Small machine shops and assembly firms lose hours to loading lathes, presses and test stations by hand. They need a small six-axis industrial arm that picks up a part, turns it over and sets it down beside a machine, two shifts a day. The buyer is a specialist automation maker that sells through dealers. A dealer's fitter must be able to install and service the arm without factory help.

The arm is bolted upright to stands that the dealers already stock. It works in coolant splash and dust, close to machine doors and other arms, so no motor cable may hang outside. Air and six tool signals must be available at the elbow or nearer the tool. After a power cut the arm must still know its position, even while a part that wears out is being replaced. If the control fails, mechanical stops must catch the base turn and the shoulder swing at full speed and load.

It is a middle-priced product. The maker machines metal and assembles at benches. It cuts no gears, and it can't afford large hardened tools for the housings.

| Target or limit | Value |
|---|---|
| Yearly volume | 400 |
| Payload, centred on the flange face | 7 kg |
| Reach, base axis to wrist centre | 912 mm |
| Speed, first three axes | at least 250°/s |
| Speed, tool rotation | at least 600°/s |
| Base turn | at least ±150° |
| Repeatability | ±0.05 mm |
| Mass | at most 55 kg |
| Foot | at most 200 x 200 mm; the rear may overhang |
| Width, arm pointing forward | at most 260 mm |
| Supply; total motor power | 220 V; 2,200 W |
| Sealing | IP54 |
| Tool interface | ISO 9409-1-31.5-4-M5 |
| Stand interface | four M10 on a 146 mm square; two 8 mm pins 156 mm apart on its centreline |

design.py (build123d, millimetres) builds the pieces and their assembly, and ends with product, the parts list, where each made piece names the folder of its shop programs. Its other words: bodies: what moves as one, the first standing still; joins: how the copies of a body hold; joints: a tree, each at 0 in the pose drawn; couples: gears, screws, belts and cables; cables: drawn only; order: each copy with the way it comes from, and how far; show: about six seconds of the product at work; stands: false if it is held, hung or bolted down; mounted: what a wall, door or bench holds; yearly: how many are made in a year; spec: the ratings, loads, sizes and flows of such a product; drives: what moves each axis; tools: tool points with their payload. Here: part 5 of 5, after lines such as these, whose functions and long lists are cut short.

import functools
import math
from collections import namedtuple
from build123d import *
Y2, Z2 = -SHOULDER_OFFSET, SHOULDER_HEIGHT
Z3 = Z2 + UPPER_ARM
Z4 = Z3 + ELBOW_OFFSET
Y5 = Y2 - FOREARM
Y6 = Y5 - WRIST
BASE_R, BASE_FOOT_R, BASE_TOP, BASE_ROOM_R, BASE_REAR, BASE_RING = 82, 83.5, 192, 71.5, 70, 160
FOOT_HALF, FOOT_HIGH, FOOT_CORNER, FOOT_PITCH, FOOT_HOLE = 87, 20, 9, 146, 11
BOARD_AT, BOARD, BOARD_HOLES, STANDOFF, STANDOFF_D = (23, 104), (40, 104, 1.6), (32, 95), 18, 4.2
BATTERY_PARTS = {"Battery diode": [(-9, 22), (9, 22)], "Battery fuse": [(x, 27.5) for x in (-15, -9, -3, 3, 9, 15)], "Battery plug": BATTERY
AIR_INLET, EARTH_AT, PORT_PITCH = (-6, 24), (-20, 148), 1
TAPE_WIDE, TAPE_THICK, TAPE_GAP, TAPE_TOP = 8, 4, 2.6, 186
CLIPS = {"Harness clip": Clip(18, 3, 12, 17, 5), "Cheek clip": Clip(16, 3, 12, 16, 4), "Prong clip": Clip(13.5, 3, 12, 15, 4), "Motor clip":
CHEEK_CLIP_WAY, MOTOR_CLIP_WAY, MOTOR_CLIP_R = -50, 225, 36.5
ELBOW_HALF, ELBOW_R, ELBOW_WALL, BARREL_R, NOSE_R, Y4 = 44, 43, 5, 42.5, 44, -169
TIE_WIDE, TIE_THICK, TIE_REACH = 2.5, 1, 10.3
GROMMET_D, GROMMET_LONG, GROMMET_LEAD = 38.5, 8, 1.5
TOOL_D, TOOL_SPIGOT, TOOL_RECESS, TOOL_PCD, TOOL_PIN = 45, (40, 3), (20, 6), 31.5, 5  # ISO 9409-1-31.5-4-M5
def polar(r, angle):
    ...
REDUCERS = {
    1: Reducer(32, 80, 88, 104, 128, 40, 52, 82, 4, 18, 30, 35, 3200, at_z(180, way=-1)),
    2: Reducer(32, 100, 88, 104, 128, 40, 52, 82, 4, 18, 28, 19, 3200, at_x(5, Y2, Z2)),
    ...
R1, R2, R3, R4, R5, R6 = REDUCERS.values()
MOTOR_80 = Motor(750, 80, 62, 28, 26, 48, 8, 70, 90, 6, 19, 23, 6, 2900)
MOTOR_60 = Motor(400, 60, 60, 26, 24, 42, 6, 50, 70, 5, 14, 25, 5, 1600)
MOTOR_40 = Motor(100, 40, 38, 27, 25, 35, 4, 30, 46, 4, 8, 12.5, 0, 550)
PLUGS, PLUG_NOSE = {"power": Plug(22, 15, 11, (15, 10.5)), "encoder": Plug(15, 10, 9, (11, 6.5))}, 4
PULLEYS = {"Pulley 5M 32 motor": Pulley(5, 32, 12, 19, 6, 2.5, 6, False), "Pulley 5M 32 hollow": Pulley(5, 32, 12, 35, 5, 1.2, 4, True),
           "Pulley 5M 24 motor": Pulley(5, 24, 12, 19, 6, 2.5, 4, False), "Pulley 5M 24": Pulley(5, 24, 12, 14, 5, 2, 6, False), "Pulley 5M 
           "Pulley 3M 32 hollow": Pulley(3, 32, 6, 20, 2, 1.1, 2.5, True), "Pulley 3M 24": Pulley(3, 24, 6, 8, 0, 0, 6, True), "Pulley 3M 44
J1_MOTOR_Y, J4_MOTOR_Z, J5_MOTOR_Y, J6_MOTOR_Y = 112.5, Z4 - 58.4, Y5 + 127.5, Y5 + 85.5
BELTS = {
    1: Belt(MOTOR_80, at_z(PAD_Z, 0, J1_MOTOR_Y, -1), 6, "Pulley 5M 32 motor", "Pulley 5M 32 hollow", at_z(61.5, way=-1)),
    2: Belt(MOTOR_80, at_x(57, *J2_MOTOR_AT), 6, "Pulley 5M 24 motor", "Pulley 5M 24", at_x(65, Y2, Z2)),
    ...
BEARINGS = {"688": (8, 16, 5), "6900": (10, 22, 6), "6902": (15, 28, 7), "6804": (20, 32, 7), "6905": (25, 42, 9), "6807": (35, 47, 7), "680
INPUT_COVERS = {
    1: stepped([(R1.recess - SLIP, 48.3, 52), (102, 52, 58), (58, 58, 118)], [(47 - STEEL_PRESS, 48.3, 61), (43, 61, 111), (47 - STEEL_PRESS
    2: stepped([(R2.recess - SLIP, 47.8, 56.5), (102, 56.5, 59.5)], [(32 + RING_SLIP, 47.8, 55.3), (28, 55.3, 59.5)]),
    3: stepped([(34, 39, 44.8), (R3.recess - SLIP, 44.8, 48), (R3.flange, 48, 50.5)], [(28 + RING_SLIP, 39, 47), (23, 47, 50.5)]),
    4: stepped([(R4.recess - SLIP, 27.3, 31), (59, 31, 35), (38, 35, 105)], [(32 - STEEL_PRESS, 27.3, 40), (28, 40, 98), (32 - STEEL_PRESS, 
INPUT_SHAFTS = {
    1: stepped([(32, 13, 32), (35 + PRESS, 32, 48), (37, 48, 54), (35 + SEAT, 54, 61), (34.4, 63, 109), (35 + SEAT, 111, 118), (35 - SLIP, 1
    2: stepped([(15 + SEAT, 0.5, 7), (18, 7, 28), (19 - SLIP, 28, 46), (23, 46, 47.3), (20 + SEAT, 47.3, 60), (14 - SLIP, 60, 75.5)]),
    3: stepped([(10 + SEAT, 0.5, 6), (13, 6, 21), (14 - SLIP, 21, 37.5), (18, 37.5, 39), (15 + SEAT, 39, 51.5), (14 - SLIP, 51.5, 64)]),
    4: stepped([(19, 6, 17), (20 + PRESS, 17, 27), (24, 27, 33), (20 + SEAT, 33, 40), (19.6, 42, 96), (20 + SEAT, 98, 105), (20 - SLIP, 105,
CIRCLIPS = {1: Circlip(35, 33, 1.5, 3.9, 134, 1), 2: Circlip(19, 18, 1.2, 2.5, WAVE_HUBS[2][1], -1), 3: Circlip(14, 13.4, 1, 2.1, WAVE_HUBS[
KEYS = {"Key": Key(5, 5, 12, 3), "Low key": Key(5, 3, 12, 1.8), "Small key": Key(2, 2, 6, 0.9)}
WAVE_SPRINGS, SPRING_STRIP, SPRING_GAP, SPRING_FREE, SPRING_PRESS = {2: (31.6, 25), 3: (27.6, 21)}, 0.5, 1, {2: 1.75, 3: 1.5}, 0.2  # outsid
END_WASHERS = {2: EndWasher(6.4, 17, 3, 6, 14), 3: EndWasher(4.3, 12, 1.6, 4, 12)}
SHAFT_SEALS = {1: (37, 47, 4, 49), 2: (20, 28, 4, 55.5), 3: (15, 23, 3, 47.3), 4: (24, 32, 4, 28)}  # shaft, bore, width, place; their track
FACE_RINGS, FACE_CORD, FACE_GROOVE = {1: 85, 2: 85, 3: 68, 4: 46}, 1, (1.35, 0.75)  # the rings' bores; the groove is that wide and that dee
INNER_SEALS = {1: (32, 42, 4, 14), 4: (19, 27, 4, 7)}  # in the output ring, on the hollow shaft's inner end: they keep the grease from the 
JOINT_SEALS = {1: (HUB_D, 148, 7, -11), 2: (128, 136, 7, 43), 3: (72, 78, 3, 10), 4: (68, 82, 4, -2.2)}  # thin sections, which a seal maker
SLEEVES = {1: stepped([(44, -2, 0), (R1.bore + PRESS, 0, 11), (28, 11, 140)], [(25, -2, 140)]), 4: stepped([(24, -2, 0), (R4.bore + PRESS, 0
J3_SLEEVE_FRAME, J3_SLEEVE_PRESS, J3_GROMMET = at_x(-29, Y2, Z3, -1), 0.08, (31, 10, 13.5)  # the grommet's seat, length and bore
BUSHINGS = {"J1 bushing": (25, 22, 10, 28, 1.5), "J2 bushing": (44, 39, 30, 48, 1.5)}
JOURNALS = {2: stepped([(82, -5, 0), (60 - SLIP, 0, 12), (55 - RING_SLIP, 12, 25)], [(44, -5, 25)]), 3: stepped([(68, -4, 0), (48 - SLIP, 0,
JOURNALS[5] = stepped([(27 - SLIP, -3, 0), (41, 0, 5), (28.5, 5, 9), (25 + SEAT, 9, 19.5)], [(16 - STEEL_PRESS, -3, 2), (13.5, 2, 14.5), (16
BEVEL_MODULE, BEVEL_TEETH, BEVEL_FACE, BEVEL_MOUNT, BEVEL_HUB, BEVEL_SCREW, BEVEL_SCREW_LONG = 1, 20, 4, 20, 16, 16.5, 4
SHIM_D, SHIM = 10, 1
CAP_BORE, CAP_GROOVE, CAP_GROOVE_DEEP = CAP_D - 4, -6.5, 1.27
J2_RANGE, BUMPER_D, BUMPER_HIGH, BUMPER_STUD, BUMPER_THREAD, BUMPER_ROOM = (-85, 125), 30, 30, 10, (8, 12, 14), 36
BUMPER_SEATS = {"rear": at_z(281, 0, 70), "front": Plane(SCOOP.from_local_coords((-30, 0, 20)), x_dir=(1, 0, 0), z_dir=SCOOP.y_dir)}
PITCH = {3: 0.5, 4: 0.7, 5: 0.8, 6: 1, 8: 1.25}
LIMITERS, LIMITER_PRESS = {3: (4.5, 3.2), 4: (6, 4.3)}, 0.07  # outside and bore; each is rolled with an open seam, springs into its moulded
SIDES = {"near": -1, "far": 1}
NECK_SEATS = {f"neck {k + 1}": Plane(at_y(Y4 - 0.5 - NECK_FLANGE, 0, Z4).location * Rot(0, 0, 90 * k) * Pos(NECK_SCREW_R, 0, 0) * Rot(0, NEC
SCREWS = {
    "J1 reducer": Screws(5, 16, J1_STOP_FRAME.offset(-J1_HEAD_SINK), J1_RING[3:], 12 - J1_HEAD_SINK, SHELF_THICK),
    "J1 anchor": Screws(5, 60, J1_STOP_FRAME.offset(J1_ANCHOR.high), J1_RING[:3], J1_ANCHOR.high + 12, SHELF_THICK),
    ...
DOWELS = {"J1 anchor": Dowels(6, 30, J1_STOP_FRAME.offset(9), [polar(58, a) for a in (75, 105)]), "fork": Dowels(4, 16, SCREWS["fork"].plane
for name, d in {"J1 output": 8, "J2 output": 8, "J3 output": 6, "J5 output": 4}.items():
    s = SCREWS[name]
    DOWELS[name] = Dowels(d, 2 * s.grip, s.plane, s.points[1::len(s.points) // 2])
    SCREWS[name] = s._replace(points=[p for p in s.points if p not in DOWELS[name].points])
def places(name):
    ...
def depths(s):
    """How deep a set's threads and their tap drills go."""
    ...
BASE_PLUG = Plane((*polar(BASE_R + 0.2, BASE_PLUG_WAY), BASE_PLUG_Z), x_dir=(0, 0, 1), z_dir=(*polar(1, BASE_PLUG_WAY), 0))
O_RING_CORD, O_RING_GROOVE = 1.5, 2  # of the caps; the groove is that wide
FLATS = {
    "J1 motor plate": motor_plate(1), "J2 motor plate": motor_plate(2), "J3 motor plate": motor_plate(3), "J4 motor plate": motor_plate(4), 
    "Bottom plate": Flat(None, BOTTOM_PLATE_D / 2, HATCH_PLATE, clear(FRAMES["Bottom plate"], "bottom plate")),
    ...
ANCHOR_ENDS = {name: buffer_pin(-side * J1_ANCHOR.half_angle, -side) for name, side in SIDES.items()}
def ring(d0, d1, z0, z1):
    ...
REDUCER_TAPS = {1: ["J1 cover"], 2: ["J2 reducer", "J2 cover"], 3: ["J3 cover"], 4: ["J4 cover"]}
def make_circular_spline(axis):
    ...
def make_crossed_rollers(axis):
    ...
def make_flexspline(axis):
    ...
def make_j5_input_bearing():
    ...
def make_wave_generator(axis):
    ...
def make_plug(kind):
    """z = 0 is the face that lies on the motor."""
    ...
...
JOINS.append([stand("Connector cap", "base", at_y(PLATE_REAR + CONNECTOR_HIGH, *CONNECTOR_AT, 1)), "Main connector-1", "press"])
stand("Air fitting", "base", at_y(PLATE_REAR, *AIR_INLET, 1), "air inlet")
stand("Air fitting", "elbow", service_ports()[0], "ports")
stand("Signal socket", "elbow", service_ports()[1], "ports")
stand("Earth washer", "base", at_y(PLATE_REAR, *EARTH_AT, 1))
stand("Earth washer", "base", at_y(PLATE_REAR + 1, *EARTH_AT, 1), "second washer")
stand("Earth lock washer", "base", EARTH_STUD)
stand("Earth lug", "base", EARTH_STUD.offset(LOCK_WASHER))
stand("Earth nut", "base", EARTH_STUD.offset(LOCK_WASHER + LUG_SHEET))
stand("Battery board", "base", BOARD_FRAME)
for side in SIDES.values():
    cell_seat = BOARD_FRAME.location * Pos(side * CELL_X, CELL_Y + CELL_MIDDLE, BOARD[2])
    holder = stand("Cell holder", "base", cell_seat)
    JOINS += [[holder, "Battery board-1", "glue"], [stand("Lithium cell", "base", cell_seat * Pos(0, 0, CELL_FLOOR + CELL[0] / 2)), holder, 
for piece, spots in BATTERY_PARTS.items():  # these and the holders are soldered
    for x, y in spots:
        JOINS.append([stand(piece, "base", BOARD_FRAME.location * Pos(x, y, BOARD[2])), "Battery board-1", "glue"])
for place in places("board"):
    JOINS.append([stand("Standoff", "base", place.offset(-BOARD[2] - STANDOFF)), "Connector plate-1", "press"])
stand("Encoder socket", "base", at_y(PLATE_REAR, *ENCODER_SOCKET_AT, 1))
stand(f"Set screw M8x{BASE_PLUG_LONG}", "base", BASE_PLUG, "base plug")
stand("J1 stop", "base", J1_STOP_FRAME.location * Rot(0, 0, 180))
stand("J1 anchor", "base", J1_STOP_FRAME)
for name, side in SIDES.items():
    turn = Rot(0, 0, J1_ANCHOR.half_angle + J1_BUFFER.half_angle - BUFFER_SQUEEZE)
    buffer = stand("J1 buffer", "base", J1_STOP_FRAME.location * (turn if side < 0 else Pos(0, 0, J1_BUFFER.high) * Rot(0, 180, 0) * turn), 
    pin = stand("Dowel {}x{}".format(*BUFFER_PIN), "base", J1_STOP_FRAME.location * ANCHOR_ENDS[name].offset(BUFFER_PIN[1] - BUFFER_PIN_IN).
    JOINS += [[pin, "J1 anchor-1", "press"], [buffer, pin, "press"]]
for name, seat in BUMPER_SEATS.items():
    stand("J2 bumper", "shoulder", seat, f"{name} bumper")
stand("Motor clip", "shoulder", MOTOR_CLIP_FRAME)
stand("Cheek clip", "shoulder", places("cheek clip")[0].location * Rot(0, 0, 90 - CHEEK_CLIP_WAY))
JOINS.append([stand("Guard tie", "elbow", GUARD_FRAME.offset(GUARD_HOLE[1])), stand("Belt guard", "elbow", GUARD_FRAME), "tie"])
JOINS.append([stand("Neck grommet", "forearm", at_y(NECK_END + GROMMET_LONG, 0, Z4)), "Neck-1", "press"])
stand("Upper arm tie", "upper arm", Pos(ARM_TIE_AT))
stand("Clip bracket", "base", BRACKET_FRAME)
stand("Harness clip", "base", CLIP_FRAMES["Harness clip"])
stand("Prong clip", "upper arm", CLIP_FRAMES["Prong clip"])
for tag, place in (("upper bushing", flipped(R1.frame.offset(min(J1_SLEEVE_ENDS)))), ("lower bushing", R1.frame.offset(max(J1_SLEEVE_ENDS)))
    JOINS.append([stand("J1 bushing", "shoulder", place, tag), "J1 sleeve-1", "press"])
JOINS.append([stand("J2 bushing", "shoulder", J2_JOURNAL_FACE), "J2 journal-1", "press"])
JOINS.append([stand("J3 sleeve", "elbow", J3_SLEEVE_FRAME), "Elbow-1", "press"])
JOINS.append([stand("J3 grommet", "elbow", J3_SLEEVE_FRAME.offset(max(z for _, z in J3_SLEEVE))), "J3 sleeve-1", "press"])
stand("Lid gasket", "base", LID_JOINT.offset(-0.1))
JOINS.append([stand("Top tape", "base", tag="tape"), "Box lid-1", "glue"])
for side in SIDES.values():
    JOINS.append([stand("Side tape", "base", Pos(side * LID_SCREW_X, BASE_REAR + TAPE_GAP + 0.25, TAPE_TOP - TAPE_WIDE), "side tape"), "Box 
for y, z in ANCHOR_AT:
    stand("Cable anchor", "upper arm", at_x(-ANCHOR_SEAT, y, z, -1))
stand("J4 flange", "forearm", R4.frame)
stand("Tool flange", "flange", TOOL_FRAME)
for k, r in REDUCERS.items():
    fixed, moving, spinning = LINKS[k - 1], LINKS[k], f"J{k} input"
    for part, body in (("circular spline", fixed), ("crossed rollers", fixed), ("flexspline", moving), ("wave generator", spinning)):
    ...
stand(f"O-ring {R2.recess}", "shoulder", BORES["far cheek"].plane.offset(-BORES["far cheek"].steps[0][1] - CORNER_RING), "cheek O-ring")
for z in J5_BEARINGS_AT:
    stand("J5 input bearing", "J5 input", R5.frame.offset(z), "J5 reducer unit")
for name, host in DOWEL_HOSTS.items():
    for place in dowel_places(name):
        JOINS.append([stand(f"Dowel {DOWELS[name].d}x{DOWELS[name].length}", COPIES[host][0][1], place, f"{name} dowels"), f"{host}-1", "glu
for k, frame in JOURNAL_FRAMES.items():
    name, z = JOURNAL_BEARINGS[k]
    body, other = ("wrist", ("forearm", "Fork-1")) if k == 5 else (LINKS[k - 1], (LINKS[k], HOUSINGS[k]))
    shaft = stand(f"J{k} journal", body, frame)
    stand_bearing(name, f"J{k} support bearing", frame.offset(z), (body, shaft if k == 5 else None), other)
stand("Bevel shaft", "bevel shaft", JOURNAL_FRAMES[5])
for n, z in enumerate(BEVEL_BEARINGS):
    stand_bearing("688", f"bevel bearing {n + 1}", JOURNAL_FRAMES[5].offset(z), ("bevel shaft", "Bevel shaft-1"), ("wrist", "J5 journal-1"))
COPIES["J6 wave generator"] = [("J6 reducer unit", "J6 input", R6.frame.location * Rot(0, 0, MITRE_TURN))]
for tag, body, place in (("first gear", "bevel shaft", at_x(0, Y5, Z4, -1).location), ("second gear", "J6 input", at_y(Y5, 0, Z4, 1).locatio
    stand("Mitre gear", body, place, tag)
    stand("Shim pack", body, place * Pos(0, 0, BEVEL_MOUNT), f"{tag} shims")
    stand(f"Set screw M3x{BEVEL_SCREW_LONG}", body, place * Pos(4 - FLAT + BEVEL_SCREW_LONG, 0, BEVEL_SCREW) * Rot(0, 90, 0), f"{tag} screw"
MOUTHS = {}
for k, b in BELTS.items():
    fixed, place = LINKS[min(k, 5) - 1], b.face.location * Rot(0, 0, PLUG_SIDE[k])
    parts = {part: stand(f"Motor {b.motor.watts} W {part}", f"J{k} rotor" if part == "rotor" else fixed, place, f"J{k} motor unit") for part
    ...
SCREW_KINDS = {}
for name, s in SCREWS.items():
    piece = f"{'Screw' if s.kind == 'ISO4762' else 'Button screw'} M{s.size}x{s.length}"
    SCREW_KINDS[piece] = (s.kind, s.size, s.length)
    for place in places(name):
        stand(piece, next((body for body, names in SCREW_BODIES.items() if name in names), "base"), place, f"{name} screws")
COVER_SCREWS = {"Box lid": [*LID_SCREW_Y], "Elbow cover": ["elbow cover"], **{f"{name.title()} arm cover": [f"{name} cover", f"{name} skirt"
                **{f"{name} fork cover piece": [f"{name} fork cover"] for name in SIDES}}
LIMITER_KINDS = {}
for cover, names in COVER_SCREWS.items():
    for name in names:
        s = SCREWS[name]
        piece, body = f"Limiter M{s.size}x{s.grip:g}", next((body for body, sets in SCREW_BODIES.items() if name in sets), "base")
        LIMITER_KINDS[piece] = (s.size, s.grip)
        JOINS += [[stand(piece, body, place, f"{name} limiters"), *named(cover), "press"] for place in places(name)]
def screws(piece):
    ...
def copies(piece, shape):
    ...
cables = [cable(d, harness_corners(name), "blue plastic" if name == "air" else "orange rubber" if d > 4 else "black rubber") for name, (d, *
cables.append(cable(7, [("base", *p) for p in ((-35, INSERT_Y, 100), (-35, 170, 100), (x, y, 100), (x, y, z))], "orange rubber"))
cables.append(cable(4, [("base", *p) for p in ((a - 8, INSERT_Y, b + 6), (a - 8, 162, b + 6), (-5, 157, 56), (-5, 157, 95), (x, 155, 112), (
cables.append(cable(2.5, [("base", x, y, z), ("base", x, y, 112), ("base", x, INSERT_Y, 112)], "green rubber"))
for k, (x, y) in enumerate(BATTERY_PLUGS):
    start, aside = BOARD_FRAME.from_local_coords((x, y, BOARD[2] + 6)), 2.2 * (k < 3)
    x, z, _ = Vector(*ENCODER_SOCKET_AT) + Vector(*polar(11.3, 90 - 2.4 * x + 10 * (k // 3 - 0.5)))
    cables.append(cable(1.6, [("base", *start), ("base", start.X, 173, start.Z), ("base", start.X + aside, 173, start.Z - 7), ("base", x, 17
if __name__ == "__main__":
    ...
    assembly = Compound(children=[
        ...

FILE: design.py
        where("J1 circlip")[0] * make_circlip(1),  # J1 circlip-1
        where("Low key")[0] * make_key("Low key"),  # Low key-1
        where("J2 circular spline")[0] * make_circular_spline(2),  # J2 circular spline-1
        where("J2 crossed rollers")[0] * make_crossed_rollers(2),  # J2 crossed rollers-1
        where("J2 flexspline")[0] * make_flexspline(2),  # J2 flexspline-1
        where("J2 wave generator")[0] * make_wave_generator(2),  # J2 wave generator-1
        where("J2 circlip")[0] * make_circlip(2),  # J2 circlip-1
        where("J2 end washer")[0] * make_end_washer(2),  # J2 end washer-1

        *copies("Bearing 6902 inner", make_inner_ring("6902")),  # Bearing 6902 inner
        *copies("Bearing 6902 outer", make_outer_ring("6902")),  # Bearing 6902 outer
        *copies("Bearing 6804 inner", make_inner_ring("6804")),  # Bearing 6804 inner
        *copies("Bearing 6804 outer", make_outer_ring("6804")),  # Bearing 6804 outer
        where("J2 shaft seal")[0] * make_lip_seal(*SHAFT_SEALS[2]),  # J2 shaft seal-1
        where("J2 joint seal")[0] * make_lip_seal(*JOINT_SEALS[2]),  # J2 joint seal-1
        *copies("Key", make_key("Key")),  # Key
        where("J2 wave spring")[0] * make_wave_spring(2),  # J2 wave spring-1
        where("J3 wave spring")[0] * make_wave_spring(3),  # J3 wave spring-1
        where("J3 circular spline")[0] * make_circular_spline(3),  # J3 circular spline-1
        where("J3 crossed rollers")[0] * make_crossed_rollers(3),  # J3 crossed rollers-1
        where("J3 flexspline")[0] * make_flexspline(3),  # J3 flexspline-1
        where("J3 wave generator")[0] * make_wave_generator(3),  # J3 wave generator-1
        where("J3 circlip")[0] * make_circlip(3),  # J3 circlip-1
        where("J3 end washer")[0] * make_end_washer(3),  # J3 end washer-1
        where("Bearing 6900 inner")[0] * make_inner_ring("6900"),  # Bearing 6900 inner-1
        where("Bearing 6900 outer")[0] * make_outer_ring("6900"),  # Bearing 6900 outer-1
        where("J3 shaft seal")[0] * make_lip_seal(*SHAFT_SEALS[3]),  # J3 shaft seal-1
        where("J3 joint seal")[0] * make_lip_seal(*JOINT_SEALS[3]),  # J3 joint seal-1
        where("O-ring 68")[0] * make_o_ring(68, FACE_CORD),  # O-ring 68-1
        where("J4 circular spline")[0] * make_circular_spline(4),  # J4 circular spline-1
        where("J4 crossed rollers")[0] * make_crossed_rollers(4),  # J4 crossed rollers-1
        where("J4 flexspline")[0] * make_flexspline(4),  # J4 flexspline-1
        where("J4 wave generator")[0] * make_wave_generator(4),  # J4 wave generator-1
        where("J4 shaft seal")[0] * make_lip_seal(*SHAFT_SEALS[4]),  # J4 shaft seal-1
        where("J4 inner seal")[0] * make_lip_seal(*INNER_SEALS[4]),  # J4 inner seal-1
        where("J4 joint seal")[0] * make_lip_seal(*JOINT_SEALS[4]),  # J4 joint seal-1
        where("O-ring 46")[0] * make_o_ring(46, FACE_CORD),  # O-ring 46-1
        where("J4 circlip")[0] * make_circlip(4),  # J4 circlip-1
        where("Small key")[0] * make_key("Small key"),  # Small key-1
        where("J5 circular spline")[0] * make_circular_spline(5),  # J5 circular spline-1
        where("J5 crossed rollers")[0] * make_crossed_rollers(5),  # J5 crossed rollers-1
        where("J5 flexspline")[0] * make_flexspline(5),  # J5 flexspline-1
        where("J5 wave generator")[0] * make_wave_generator(5),  # J5 wave generator-1
        *copies("J5 input bearing", make_j5_input_bearing()),  # J5 input bearing
        where("J6 circular spline")[0] * make_circular_spline(6),  # J6 circular spline-1
        where("J6 crossed rollers")[0] * make_crossed_rollers(6),  # J6 crossed rollers-1
        where("J6 flexspline")[0] * make_flexspline(6),  # J6 flexspline-1
        where("J6 wave generator")[0] * make_wave_generator(6),  # J6 wave generator-1
        where("Bearing 6911 inner")[0] * make_inner_ring("6911"),  # Bearing 6911 inner-1
        where("Bearing 6911 outer")[0] * make_outer_ring("6911"),  # Bearing 6911 outer-1
        where("Bearing 6809 inner")[0] * make_inner_ring("6809"),  # Bearing 6809 inner-1
        where("Bearing 6809 outer")[0] * make_outer_ring("6809"),  # Bearing 6809 outer-1
        where("Bearing 6905 inner")[0] * make_inner_ring("6905"),  # Bearing 6905 inner-1
        where("Bearing 6905 outer")[0] * make_outer_ring("6905"),  # Bearing 6905 outer-1
        *copies("Bearing 688 inner", make_inner_ring("688")),  # Bearing 688 inner
        *copies("Bearing 688 outer", make_outer_ring("688")),  # Bearing 688 outer
        *copies("Mitre gear", make_mitre_gear()),  # Mitre gear
        *copies("Shim pack", ring(8.1, SHIM_D, 0, SHIM)),  # Shim pack
        *copies("Set screw M3x4", make_screw("ISO4026", 3, 4)),  # Set screw M3x4
        *copies("Motor 750 W stator", make_motor_stator(MOTOR_80)),  # Motor 750 W stator
        *copies("Motor 750 W brake", make_motor_brake(MOTOR_80)),  # Motor 750 W brake
        *copies("Motor 750 W encoder", make_motor_encoder(MOTOR_80)),  # Motor 750 W encoder
        *copies("Motor 750 W rotor", make_motor_rotor(MOTOR_80)),  # Motor 750 W rotor
        *copies("Power plug", make_plug("power")),  # Power plug
        *copies("Encoder plug", make_plug("encoder")),  # Encoder plug
        where("J1 belt")[0] * make_belt(1),  # J1 belt-1
        *copies("Set screw M4x6", make_screw("ISO4026", 4, 6)),  # Set screw M4x6
        where("J2 belt")[0] * make_belt(2),  # J2 belt-1
        *copies("Set screw M4x4", make_screw("ISO4026", 4, 4)),  # Set screw M4x4
        where("Motor 400 W stator")[0] * make_motor_stator(MOTOR_60),  # Motor 400 W stator-1
        where("Motor 400 W brake")[0] * make_motor_brake(MOTOR_60),  # Motor 400 W brake-1
        where("Motor 400 W encoder")[0] * make_motor_encoder(MOTOR_60),  # Motor 400 W encoder-1
        where("Motor 400 W rotor")[0] * make_motor_rotor(MOTOR_60),  # Motor 400 W rotor-1
        where("J3 belt")[0] * make_belt(3),  # J3 belt-1
        *copies("Motor 100 W stator", make_motor_stator(MOTOR_40)),  # Motor 100 W stator
        *copies("Motor 100 W brake", make_motor_brake(MOTOR_40)),  # Motor 100 W brake
        *copies("Motor 100 W encoder", make_motor_encoder(MOTOR_40)),  # Motor 100 W encoder
        *copies("Motor 100 W rotor", make_motor_rotor(MOTOR_40)),  # Motor 100 W rotor
        where("J4 belt")[0] * make_belt(4),  # J4 belt-1
        *copies("Set screw M3x6", make_screw("ISO4026", 3, 6)),  # Set screw M3x6
        *copies("Set screw M3x10", make_screw("ISO4026", 3, 10)),  # Set screw M3x10
        where("Set screw M3x2.5")[0] * make_screw("ISO4026", 3, 2.5),  # Set screw M3x2.5-1
        where("J5 belt")[0] * make_belt(5),  # J5 belt-1
        where("J6 belt")[0] * make_belt(6),  # J6 belt-1
        where("Set screw M8x8")[0] * make_screw("ISO4026", 8, 8),  # Set screw M8x8-1
        *copies("Dowel 4x10", make_dowel(4, 10)),  # Dowel 4x10
        *copies("Dowel 4x16", make_dowel(4, 16)),  # Dowel 4x16
        *copies("Dowel 6x14", make_dowel(6, 14)),  # Dowel 6x14
        *copies("Dowel 6x30", make_dowel(6, 30)),  # Dowel 6x30
        *copies("Dowel 8x20", make_dowel(8, 20)),  # Dowel 8x20
        *screws("Screw M3x6"),  # Screw M3x6
        *screws("Screw M3x8"),  # Screw M3x8
        *screws("Screw M3x10"),  # Screw M3x10
        *screws("Screw M3x12"),  # Screw M3x12
        *screws("Screw M3x16"),  # Screw M3x16
        *screws("Screw M3x35"),  # Screw M3x35
        *screws("Screw M4x6"),  # Screw M4x6
        *screws("Screw M4x8"),  # Screw M4x8
        *screws("Screw M4x10"),  # Screw M4x10
        *screws("Screw M4x12"),  # Screw M4x12
        *screws("Screw M4x14"),  # Screw M4x14
        *screws("Screw M4x18"),  # Screw M4x18
        *screws("Screw M4x20"),  # Screw M4x20
        *screws("Screw M4x25"),  # Screw M4x25
        *screws("Screw M5x12"),  # Screw M5x12
        *screws("Screw M5x14"),  # Screw M5x14
        *screws("Screw M5x16"),  # Screw M5x16
        *screws("Screw M5x6"),  # Screw M5x6
        *screws("Screw M5x60"),  # Screw M5x60
        *screws("Screw M6x14"),  # Screw M6x14
        *screws("Screw M6x20"),  # Screw M6x20
        *screws("Button screw M3x8"),  # Button screw M3x8
        *screws("Button screw M3x10"),  # Button screw M3x10
        *screws("Button screw M4x8"),  # Button screw M4x8
        *screws("Button screw M4x10"),  # Button screw M4x10
        *screws("Button screw M4x12"),  # Button screw M4x12
    ])

# ======================================================================== pieces
WHITE, BLACK, STEEL, ZINC, BLACKENED = "#f4f4f2 paint", "#1d1d1f paint", "steel", "zinc steel", "blackened steel"
MADE = {
    ("cast iron", BLACK): ["Base"],
    ("aluminium A356", BLACK): ["Rear box"],
    ("aluminium A356", WHITE): ["Shoulder", "Shoulder cover", "Upper arm", "Elbow", "Neck", "Fork", "Wrist body"],
    ("ABS", "#1d1d1f plastic"): ["Box lid"],
    ("ABS", "#f4f4f2 plastic"): ["Near arm cover", "Far arm cover", "Elbow cover", "Fork cover"],
    ("aluminium 6061-T6", WHITE): ["Shoulder cap", "Cable anchor", "Hatch plate"],
    ("aluminium 6061-T6", BLACK): ["Side plate"],
    ("aluminium 6061-T6", "aluminium"): [*PULLEYS, "J1 sleeve", "J3 sleeve", "J4 sleeve"],
    ("mild steel S235", BLACK): ["Bottom plate", "Connector plate", "Battery plate"],
    ("mild steel S235", ZINC): [name for name in FLATS if "motor" in name],
    ("steel DC01", ZINC): ["Clip bracket", "Belt guard"],
    ("steel C45", BLACKENED): [f"J{k} input cover" for k in INPUT_COVERS] + [f"J{k} journal" for k in JOURNALS] + ["J4 flange", "Tool flange", "J1 anchor"],
    ("alloy steel 42CrMo4", BLACKENED): ["J1 stop"],
    ("alloy steel 42CrMo4", STEEL): [f"J{k} input shaft" for k in INPUT_SHAFTS] + ["Bevel shaft"],
    ("TPU", "black plastic"): ["J1 buffer"],  # 65 Shore D
    ("rubber NBR", "black rubber"): [name for name in FLATS if "gasket" in name],
    ("FR4", "green plastic"): ["Battery board"]}
pieces = {name: {"folder": name.lower().replace(" ", "_"), "material": material, "finish": finish} for (material, finish), names in MADE.items() for name in names}


def thread(plane, size, deep, male=False, pitch=None):
    """A thread that starts on the plane and runs that far behind it."""
    ends = [[round(v, 3) for v in p] for p in (plane.origin, plane.offset(-deep).origin)]
    return {"male": male, "d": size, "pitch": pitch or PITCH[size], "from": ends[0], "to": ends[1]}


def threads_in(frame, *names):
    return [thread(Plane(frame.location.inverse() * p.offset(-SCREWS[n].grip).location), SCREWS[n].size, SCREWS[n].through or depths(SCREWS[n])[0]) for n in names for p in places(n)]


def buy(piece, name, material, finish, grams, threads=()):
    pieces[piece] = {"bought": name, "material": material, "finish": finish, "grams": round(grams, 1) or grams, **({"threads": threads} if threads else {})}


for k, r in REDUCERS.items():
    name = f"strain wave reducer unit size {r.size}, {r.ratio}:1, with crossed-roller bearing, for axis {k}"
    output = 0.31 if k == 4 else 0.24  # the output ring's share; J4's is the widest for its size
    for part, share, threads in (("circular spline", 0.57, threads_in(r.frame, *REDUCER_TAPS.get(k, []))), ("crossed rollers", 0.02, ()),
                                 ("flexspline", output, threads_in(r.frame, f"J{k} output")), ("wave generator", 0.41 - output, ())):
        buy(f"J{k} {part}", name, "alloy steel 42CrMo4", BLACKENED if k == 6 else STEEL, share * r.grams, threads)
    buy(f"J{k} belt", belt_name(k), "rubber CR", "black rubber", 0.0035 * PULLEYS[BELTS[k].driven].belt * (2 * belt_layout(k)[1] + 100))
buy("J5 input bearing", pieces["J5 flexspline"]["bought"], "bearing steel 100Cr6", STEEL, 2)
for m in (MOTOR_80, MOTOR_60, MOTOR_40):
    name = f"AC servo motor {m.watts} W 220 V 3000 rpm, {m.frame} mm frame, with 24 V brake and 23-bit absolute encoder"
    for part, share, material, finish in (("stator", 0.55, "aluminium 6061-T6", "black paint"), ("rotor", 0.22, "steel C45", STEEL), ("brake", 0.19, "steel C45", "black paint"), ("encoder", 0.04, "PA6-GF30", "black plastic")):
        buy(f"Motor {m.watts} W {part}", name, material, finish, share * m.grams)
buy("Power plug", "keyed servo power and brake plug, 6 poles at 4.2 pitch, 250 V 9 A (15 A peak)", "PA6-GF30", "grey plastic", 6)
buy("Encoder plug", "keyed shielded servo encoder plug, 7 poles at 2 pitch, 30 V 1 A", "PA6-GF30", "grey plastic", 3)
for name, (bore, outside, wide) in BEARINGS.items():
    for part, share in (("inner", 0.3), ("outer", 0.7)):
        buy(f"Bearing {name} {part}", f"sealed ball bearing {name}-2RS C3 {bore} x {outside} x {wide}", "bearing steel 100Cr6", STEEL, share * 0.0042 * (outside ** 2 - bore ** 2) * wide)
for k, (outside, inside) in WAVE_SPRINGS.items():
    buy(f"J{k} wave spring", f"bearing preload wave washer {outside:g} x {inside:g} x {SPRING_STRIP}, {SPRING_FREE[k]} high when free, 90 N at {SPRING_GAP}", "spring steel", BLACKENED, 1.1)
    pieces[f"J{k} wave spring"]["flexible"] = True
for kind, seals in (("shaft", SHAFT_SEALS), ("inner", INNER_SEALS), ("joint", JOINT_SEALS)):
    for k, (shaft, bore, wide, _) in seals.items():
        buy(f"J{k} {kind} seal", f"radial lip seal NBR {shaft} x {bore} x {wide}", "rubber NBR", "black rubber", 0.001 * (bore ** 2 - shaft ** 2) * wide)
buy(f"O-ring {CAP_BORE}", f"O-ring {CAP_BORE - 2 * O_RING_CORD:g} x {O_RING_CORD} NBR 70", "rubber NBR", "black rubber", 0.007 * CAP_BORE)
for bore in (R2.recess, *FACE_RINGS.values()):
    buy(f"O-ring {bore}", f"O-ring {bore} x {FACE_CORD} NBR 70", "rubber NBR", "black rubber", 0.003 * bore)
for piece, (kind, size, length) in SCREW_KINDS.items():
    pieces[piece] = {"bought": f"{kind} M{size}x{length}"}
pieces["Button screw M3x8"]["finish"] = ZINC
pieces.update({piece: {"bought": piece.replace("Set screw", "ISO4026")} for piece in COPIES if piece.startswith("Set screw")})
buy("Earth lock washer", "serrated lock washer DIN 6798 A 5.3", "spring steel", ZINC, 0.25)
buy("Earth lug", "ring cable lug DIN 46234 M5, 2.5 mm2", "copper", "tin", 1.1)
pieces.update({"Earth washer": {"bought": "ISO7089 M5"}, "Earth nut": {"bought": "ISO4032 M5"}, "Standoff": {"bought": f"STANDOFF M3x{STANDOFF}"}})
for name, c in CLIPS.items():
    buy(name, f"rubber-lined clip DIN 3016-1, {math.ceil(c.bore)} x {c.wide}", "steel DC01", ZINC, 0.047 * c.bore * c.wide)
for k, c in CIRCLIPS.items():
    buy(f"J{k} circlip", f"circlip DIN 471 {c.shaft} x {c.thick}", "spring steel", BLACKENED, 0.06 * c.shaft * c.thick)
    pieces[f"J{k} circlip"]["flexible"] = True
for k, w in END_WASHERS.items():
    buy(f"J{k} end washer", f"heavy washer DIN 7349 {w.bore} x {w.d} x {w.thick}, 200 HV", "steel C45", ZINC, 0.0062 * (w.d ** 2 - w.bore ** 2) * w.thick)
for d, length, *_ in DOWELS.values():
    buy(f"Dowel {d}x{length}", f"hardened dowel pin ISO 8734 {d} m6 x {length}", "bearing steel 100Cr6", STEEL, 0.0061 * d * d * length)
buy("J2 bumper", f"polyurethane bumper {BUMPER_D} x {BUMPER_HIGH}, 65 Shore D, on a steel plate with an M8 stud", "TPU", "#e6e4de plastic", 38, [thread(Plane.XY, BUMPER_THREAD[0], BUMPER_STUD, True)])
for piece, (size, long) in LIMITER_KINDS.items():
    outside, bore = LIMITERS[size]
    buy(piece, f"split-seam compression limiter for M{size}, {outside:g} x {bore:g} x {long:g}", "spring steel", ZINC, 0.006 * (outside ** 2 - bore ** 2) * long)
for name, (seat, bore, long, *_) in BUSHINGS.items():
    buy(name, f"nylon cable bushing {seat} x {bore} x {long}, with rounded mouth", "PA6", "black plastic", 0.001 * (seat ** 2 - bore ** 2) * long)
buy("J3 grommet", "slit cable grommet {} x {} for a 14 mm bundle, 60 Shore A".format(*J3_GROMMET), "rubber NBR", "black rubber", 7)
for name, grams in (("Top tape", 0.6), ("Side tape", 0.1)):
    buy(name, f"self-adhesive closed-cell EPDM foam tape {TAPE_WIDE} x {TAPE_THICK}", "foam", "black rubber", grams)
for name in ("Guard tie", "Upper arm tie"):
    buy(name, f"cable tie {TIE_WIDE} x 100", "PA6", "black plastic", 0.2)
buy("Neck grommet", f"slit sealing insert {GROMMET_D} x {GROMMET_LONG} for four cables, 40 Shore A", "rubber NBR", "black rubber", 9)
buy("Encoder socket", "keyed round flange socket, shell 17, 55 contacts, 5 A", "aluminium A380", BLACK, 45)
buy("Cell holder", "circuit-board holder for one AA cell", "PA6", "black plastic", 5)
buy("Lithium cell", "lithium thionyl chloride cell, size AA, 3.6 V", "steel DC01", "nickel", 18)
buy("Battery diode", "low-leakage Schottky diode 30 V 0.2 A, SOD-123", "PA6-GF30", "black plastic", 0.01)
buy("Battery fuse", "chip fuse 1206, 125 mA", "FR4", "green plastic", 0.008)
buy("Battery plug", "two-pole lead plug with its board header, 2 mm pitch", "PA6", "grey plastic", 0.5)
for name, k in KEYS.items():
    buy(name, f"parallel key DIN 6885 A {k.wide} x {k.high} x {k.long}", "steel C45", STEEL, 0.0073 * k.wide * k.high * k.long)
buy("Shim pack", f"hardened shim washers 8 x {SHIM_D}, stacked to {SHIM} in steps of 0.05", "spring steel", STEEL, 0.2)
buy("Mitre gear", f"hardened mitre gear module {BEVEL_MODULE}, {BEVEL_TEETH} teeth, bore 8", "case-hardening steel 16MnCr5", BLACKENED, 17,
    [thread(Plane((BEVEL_HUB / 2, 0, BEVEL_SCREW), z_dir=(1, 0, 0)), 3, BEVEL_HUB / 2 - 4)])
buy("Main connector", "heavy-duty bulkhead connector size 10B, keyed, three 12-pole modules and earth, 250 V 10 A", "aluminium A380", BLACK, 230)
buy("Connector cap", "protective cap for a size 10B connector", "PA6", "black plastic", 35)
buy("Air fitting", "push-in bulkhead union M8 x 1 for 4 mm tube, with sealing ring", "brass C360", "nickel", 7, [thread(Plane.XY, 8, PORT_THREAD, True, PORT_PITCH)])
buy("Signal socket", "panel socket M8, 8 poles, 30 V 1.5 A, with sealing ring", "brass C360", "nickel", 7, [thread(Plane.XY, 8, PORT_THREAD, True, PORT_PITCH)])

# ======================================================================== joints and drives
X, Y, Z, NEAR, FRONT, DOWN = (1, 0, 0), (0, 1, 0), (0, 0, 1), (-1, 0, 0), (0, -1, 0), (0, 0, -1)
# A point of each axis, its direction and range; rated and peak torque in N m, and degrees a second.
# Each torque is at most the lesser of what the motor gives through its gearing, at 75%, and what the reducer bears.
AXES = {1: ((0, 0, BASE_TOP), Z, (-170, 170), 140, 390, 300), 2: ((0, Y2, Z2), X, J2_RANGE, 175, 430, 280), 3: ((0, Y2, Z3), X, (-175, 60), 67, 140, 360),
        4: ((0, Y4, Z4), FRONT, (-180, 180), 16, 44, 450), 5: ((0, Y5, Z4), X, (-120, 120), 16, 37, 360), 6: ((0, Y6, Z4), FRONT, (-360, 360), 9, 23, 700)}
joints, couples, drives = [], [], []
for k, (at, axis, limits, rated, peak, speed) in AXES.items():
    fixed, b = LINKS[k - 1], BELTS[k]
    joints += [{"name": f"J{k}", "type": "hinge", "on": fixed, "moves": LINKS[k], "at": at, "axis": axis, "range": limits},
               {"name": f"J{k} input", "type": "hinge", "on": fixed, "moves": f"J{k} input", "at": at, "axis": axis},
               {"name": f"J{k} rotor", "type": "hinge", "on": LINKS[min(k, 5) - 1], "moves": f"J{k} rotor", "at": tuple(b.face.origin), "axis": tuple(b.face.z_dir)}]
    couples.append({"follows": f"J{k} input", "drive": f"J{k}", "ratio": -REDUCERS[k].ratio, "between": [f"J{k} wave generator-1", f"J{k} flexspline-1"], "unit": True})
    if k == 6:  # its motor also turns with J5, one turn a turn, which the controller allows for; the couples leave that out
        joints.append({"name": "bevel shaft", "type": "hinge", "on": "wrist", "moves": "bevel shaft", "at": (0, Y5, Z4), "axis": NEAR})
        couples.append({"follows": "bevel shaft", "drive": "J6 input", "ratio": -1, "between": named("first gear", "second gear")})
    couples.append({"follows": f"J{k} rotor", "drive": "bevel shaft" if k == 6 else f"J{k} input", "between": named(f"J{k} driver") + named(f"J{k} driven"), "belt": f"J{k} belt-1"})
    stator, _, _, rotor = named(f"J{k} motor unit")
    drives.append({"joint": f"J{k}", "by": [stator, rotor], "rated": rated, "peak": peak, "speed": speed, "brake": True, **({"with": "J5"} if k == 6 else {})})

bodies = {link: [] for link in LINKS}
for piece, rows in COPIES.items():
    for n, (_, body, _) in enumerate(rows):
        bodies.setdefault(body, []).append(f"{piece}-{n + 1}")


# ======================================================================== order of assembly
def put(tag, way=None, travel=60):
    copy_names = [tag] if tag.startswith("@") else named(tag)
    return [{"put": copy_names, **({"from": [round(v, 4) for v in way], "travel": travel} if way else {})}]


def screw(*names, travel=None):
    return [step for n in names for step in put(f"{n} screws", SCREWS[n].plane.z_dir, travel or SCREWS[n].length + 1)]


def dowel(name):
    return put(f"{name} dowels", DOWELS[name].plane.z_dir, DOWELS[name].length + 1)


def built(name, steps, way, travel):
    """A sub-assembly is built aside, and goes in as one."""
    return [{"group": name, "steps": steps}] + put(f"@{name}", way, travel)


def hub(tag, way, travel=40):
    """A pulley or gear, and its set screw."""
    piece, number = named(f"{tag} screw")[0].rsplit("-", 1)
    return put(tag, way, travel) + put(f"{tag} screw", Plane(where(piece)[int(number) - 1]).z_dir, 25)


def plugs(k, *away):
    """A motor's plugs; if it is already in its place, they come that way to their sockets."""
    steps = []
    for name in (f"J{k} power", f"J{k} encoder"):
        out = MOUTHS[name].z_dir
        steps += [{"put": named(f"{name} plug"), "path": [[round(v, 2) for v in move] for move in (out * (PLUG_NOSE + 0.5), *away)]}] if away else put(f"{name} plug", out, 20)
    return steps


def motor(k, *path):
    """The wrist's motors are plugged before they go in."""
    out = BELTS[k].face.z_dir
    steps = put(f"J{k} motor unit") + put(f"J{k} motor plate", out, 30) + screw(f"J{k} motor") + hub(f"J{k} driver", out) + (plugs(k) if k > 4 else [])
    return [{"group": f"J{k} motor", "steps": steps}, {"put": [f"@J{k} motor"], "path": list(path)}] + screw(f"J{k} plate")


def belt(k):
    # An endless belt is laid round one pulley and pushed on with the other, and then tensioned in the plate's slots
    return [{"put": [f"J{k} belt-1"], "in_place": "threaded"}]


def cartridge(k, travel=75):
    """The input shaft in its cover, with bearings, seals, wave generator and pulley. The wave generator is supplied loose, and is pressed or clipped on at the bench;
    the whole then goes into the greased cup from the input side, turning slowly."""
    out, keys = REDUCERS[k].frame.z_dir, put(f"J{k} keys", REDUCERS[k].frame.x_dir, 55)
    if k in SLEEVES:
        steps = (put(f"J{k} bearing 1", out, 100) + put(f"J{k} input cover", out, 100) + put(f"J{k} bearing 2", out, 35) + put(f"J{k} shaft seal", -out, 45) + keys
                 + put(f"J{k} wave generator", -out, 50) + hub(f"J{k} driven", out) + put(f"J{k} circlip", out, 15))
    else:
        steps = (put(f"J{k} bearing 2", out, 35) + put(f"J{k} wave spring", out, 35) + put(f"J{k} input cover", out, 35) + put(f"J{k} shaft seal", out, 30) + keys
                 + put(f"J{k} wave generator", -out, 50) + put(f"J{k} circlip", -out, 35) + hub(f"J{k} driven", out))
    return built(f"J{k} cartridge", put(f"J{k} input shaft") + steps, out, travel)


def shaft_end(k, travel=125):
    """The washer and its screw come through the near side's bore."""
    return put(f"J{k} end washer", NEAR, travel) + screw(f"J{k} shaft end", travel=travel)


def reducer(k):
    """Its dowels go in on the bench, and its O-ring is stuck in its groove with grease."""
    dowels = [step for name in DOWELS if name.startswith(f"J{k}") for step in dowel(name)]
    return put(f"J{k} reducer unit") + dowels + (put(f"J{k} O-ring", REDUCERS[k].frame.z_dir, 5) if k in FACE_RINGS else [])


def hollow_drive(k, way, travel):
    """The sleeve is pressed in while the cup is empty, with a tube as the anvil behind the output ring; the cartridge then slides over it."""
    out = REDUCERS[k].frame.z_dir
    return built(f"J{k} drive", reducer(k) + put(f"J{k} sleeve", -out, travel) + put(f"J{k} inner seal", out, travel) + cartridge(k, travel) + screw(f"J{k} cover"), way, travel)


def cap(name, way):
    return built(f"{name} cap", put(f"{name} cap") + put(f"{name} cap O-ring", [-v for v in way], 10), way, 15)


def covered(name, way, travel, *more):
    """A moulded cover gets its limiters on the bench."""
    limiters = [step for n in COVER_SCREWS[name] for step in put(f"{n} limiters", -SCREWS[n].plane.z_dir, 8)]
    return built(f"{name} with limiters", put(name) + limiters + list(more), way, travel) + screw(*COVER_SCREWS[name])


def lidded(name, way):
    return put(f"{name} gasket", way, 20) + put(f"{name} plate", way, 20)


# The harness is threaded link by link as the arm grows, with its contacts crimped on; each plug's housing is clipped over them behind the last hollow joint.
# It is laid on the shoulder's floor before the J2 motor goes in. The motors of J1 to J4 are plugged in their places, and unplugged before they are drawn.
# Its other end is wired to the connector plate outside the box, and goes in with it.
# It passes the loops of the J1 and J4 belts: J1's is changed over its connector end, J4's with the wrist's four cables drawn back.
# The covers that have no gasket are bedded in a neutral sealant that peels off; it is no piece here
order = (

    put("Base") + put("base plug", BASE_PLUG.z_dir, 10) + hollow_drive(1, Z, 160) + screw("J1 reducer")
    + built("buffered anchor", put("J1 anchor") + [step for name, end in ANCHOR_ENDS.items() for step in put(f"{name} buffer pin", end.z_dir, 10) + put(f"{name} buffer", end.z_dir, 15)], Z, 70)
    + screw("J1 anchor") + put("J1 stop", Z) + put("J1 joint seal", Z, 20) + put("upper bushing", Z, 15) + put("lower bushing", DOWN, 15)
    + motor(1, (0, 90, 0)) + belt(1) + put("Rear box", Y, 120) + screw("rear box", travel=125)
    + built("shoulder", put("Shoulder") + [step for name, seat in BUMPER_SEATS.items() for step in put(f"{name} bumper", seat.z_dir, 15)], Z, 30) + screw("J1 output")
    + put("Motor clip", Z, 30) + screw("motor clip") + motor(2, (140, 0, 0)) + plugs(2, (0, -40, 40)) + lidded("Hatch", Z) + screw("hatch")
    + built("upper arm", put("Upper arm") + built("J2 reducer", reducer(2) + put("J2 bearing 1", NEAR, 20), X, 60) + screw("J2 output")
            + put("J2 joint seal", X, 20) + put("J2 support bearing", NEAR, 25), Z, 170)
    # the journal and the input cover's spigot centre J2 before its reducer is screwed to the cheek
    + put("J2 journal", NEAR, 80) + put("cheek O-ring", X, 10) + cartridge(2) + shaft_end(2) + screw("J2 reducer", "J2 cover", "J2 journal") + put("J2 bushing", NEAR, 80) + belt(2)
    + [{"put": named("Cheek clip"), "path": [(-6, 0, 0), (0, *polar(-20, CHEEK_CLIP_WAY)), (-45, 0, 0)]}] + screw("cheek clip")
    + built("elbow", put("Elbow") + put("J3 joint seal", X, 15) + put("J3 support bearing", NEAR, 15), Z, 130)
    + built("J3 reducer", reducer(3) + put("J3 bearing 1", NEAR, 20), X, 60)
    + screw("J3 reducer") + cartridge(3) + shaft_end(3) + screw("J3 cover") + screw("J3 output") + put("J3 sleeve", NEAR, 55)
    + put("J3 journal", NEAR, 55) + screw("J3 journal") + put("J3 grommet", NEAR, 15) + motor(3, (130, 0, 0)) + plugs(3, (-50, 0, 0)) + belt(3)
    + hollow_drive(4, FRONT, 135) + screw("J4 reducer") + put("J4 joint seal", FRONT, 20) + put("J4 flange", FRONT, 25) + screw("J4 output")
    + motor(4, (0, 110, 0)) + plugs(4, (0, 90, 0))[::-1] + belt(4) + put("Belt guard", Y, 30) + screw("guard") + [{"put": named("Guard tie", "Upper arm tie"), "in_place": "tied"}]
    + built("forearm", put("Fork") + dowel("fork") + built("neck", put("Neck") + put("Neck grommet", FRONT, 12), Y, 15) + screw("fork") + put("Wrist body", FRONT, 90)
            + built("J5 drive", reducer(5) + hub("J5 driven", X), X, 35) + screw("J5 reducer") + screw("J5 output")
            + built("bevel drive", put("J5 journal") + put("bevel bearing 1", X, 15) + put("bevel bearing 2", NEAR, 15) + put("Bevel shaft", NEAR, 45) + put("first gear shims", X, 20) + hub("first gear", X), NEAR, 45)
            + screw("J5 journal") + put("J5 support bearing", NEAR, 25) + hub("J6 driven", NEAR)
            + built("J6 drive", put("J6 reducer unit") + put("second gear shims", Y, 20) + hub("second gear", Y), FRONT, 50) + screw("J6 reducer") + put("Tool flange", FRONT, 15) + screw("J6 output"), FRONT, 20)
    + screw(*NECK_SEATS) + motor(6, (0, J5_MOTOR_Y - J6_MOTOR_Y, 0), (-100, 0, 0)) + motor(5, (100, 0, 0)) + belt(5) + belt(6)
    + put("Prong clip", NEAR, 40) + screw("prong clip") + put("Cable anchor", NEAR, 15) + screw("anchors") + put("ports", Z, 20)
    + put("Connector gasket", Y, 20)
    + built("connector plate", put("Connector plate") + put("Standoff", Y, 15) + built("battery board", put("Battery board") + put("Cell holder", Y, 10) + [step for part in BATTERY_PARTS for step in put(part, Y, 10)], FRONT, 15) + screw("board") + put("Main connector", Y, 15) + screw("connector")
            + put("Encoder socket", Y, 15) + screw("encoder socket") + put("air inlet", Y, 15) + put("Earth washer", Y, 10) + put("second washer", Y, 10) + screw("earth")
            + put("Earth lock washer", FRONT, 15) + put("Earth lug", FRONT, 15) + put("Earth nut", FRONT, 15)
            + put("Clip bracket", FRONT, 15) + screw("bracket") + put("Harness clip", X, 15) + screw("harness clip") + put("Lithium cell", Y, 30) + lidded("Battery", Y) + screw("battery cover"), Y, 105)
    + screw("connector plate") + put("Connector cap", Y, 25) + plugs(1, (0, 0, 70)) + put("Lid gasket", Z, 45)
    + covered("Box lid", (0, 0.15, 1), 50, *put("tape", FRONT, 20), *put("side tape", FRONT, 20))
    + lidded("Side", NEAR) + screw("side plate") + lidded("Bottom", DOWN) + screw("bottom plate")
    + put("Shoulder cover", X) + screw("shoulder cover") + cap("far", X) + cap("near", NEAR)
    + covered("Elbow cover", Y, 40)
    + [step for name, side in SIDES.items() for step in covered(f"{name.title()} arm cover", (side, 0, 0), 60) + covered(f"{name} fork cover piece", (side, 0, 0), 20)])

product = {
    "name": "Six-axis industrial arm, 7 kg, 912 mm",
    "yearly": 400,
    "pieces": pieces, "bodies": bodies, "joins": JOINS, "joints": joints, "couples": couples, "drives": drives,
    "tools": [{"on": "Tool flange-1", "at": (0, Y6, Z4), "payload_kg": 7}],
    "cables": cables,
    "order": order,
    "show": [{"move": {"J1": -55, "J2": 35, "J3": -5, "J5": 60}, "seconds": 1.1}, {"move": {"J2": 52, "J3": 4, "J5": 34}, "seconds": 0.5},
             {"move": {"J2": 20, "J3": -10, "J5": 80}, "seconds": 0.6}, {"move": {"J1": 30, "J2": -15, "J3": -20, "J4": 110, "J5": -55, "J6": 180}, "seconds": 1.4},
             {"move": {"J1": 115, "J2": 48, "J3": 8, "J4": 0, "J5": 34, "J6": -180}, "seconds": 1.4}, {"move": {f"J{k}": 0 for k in AXES}, "seconds": 1.3}],
    "stands": False, "mounted": ["Base-1"],
    "spec": {"grams": 50000, "volts": 220, "watts": 2200, "mates": [["Tool flange-1", f"PCD {TOOL_PCD}"], ["Base-1", f"holes {FOOT_PITCH}"]],
             "loads": [{"on": "Tool flange-1", "newtons": 70, "way": DOWN, "at": (0, Y6, Z4)}]}}
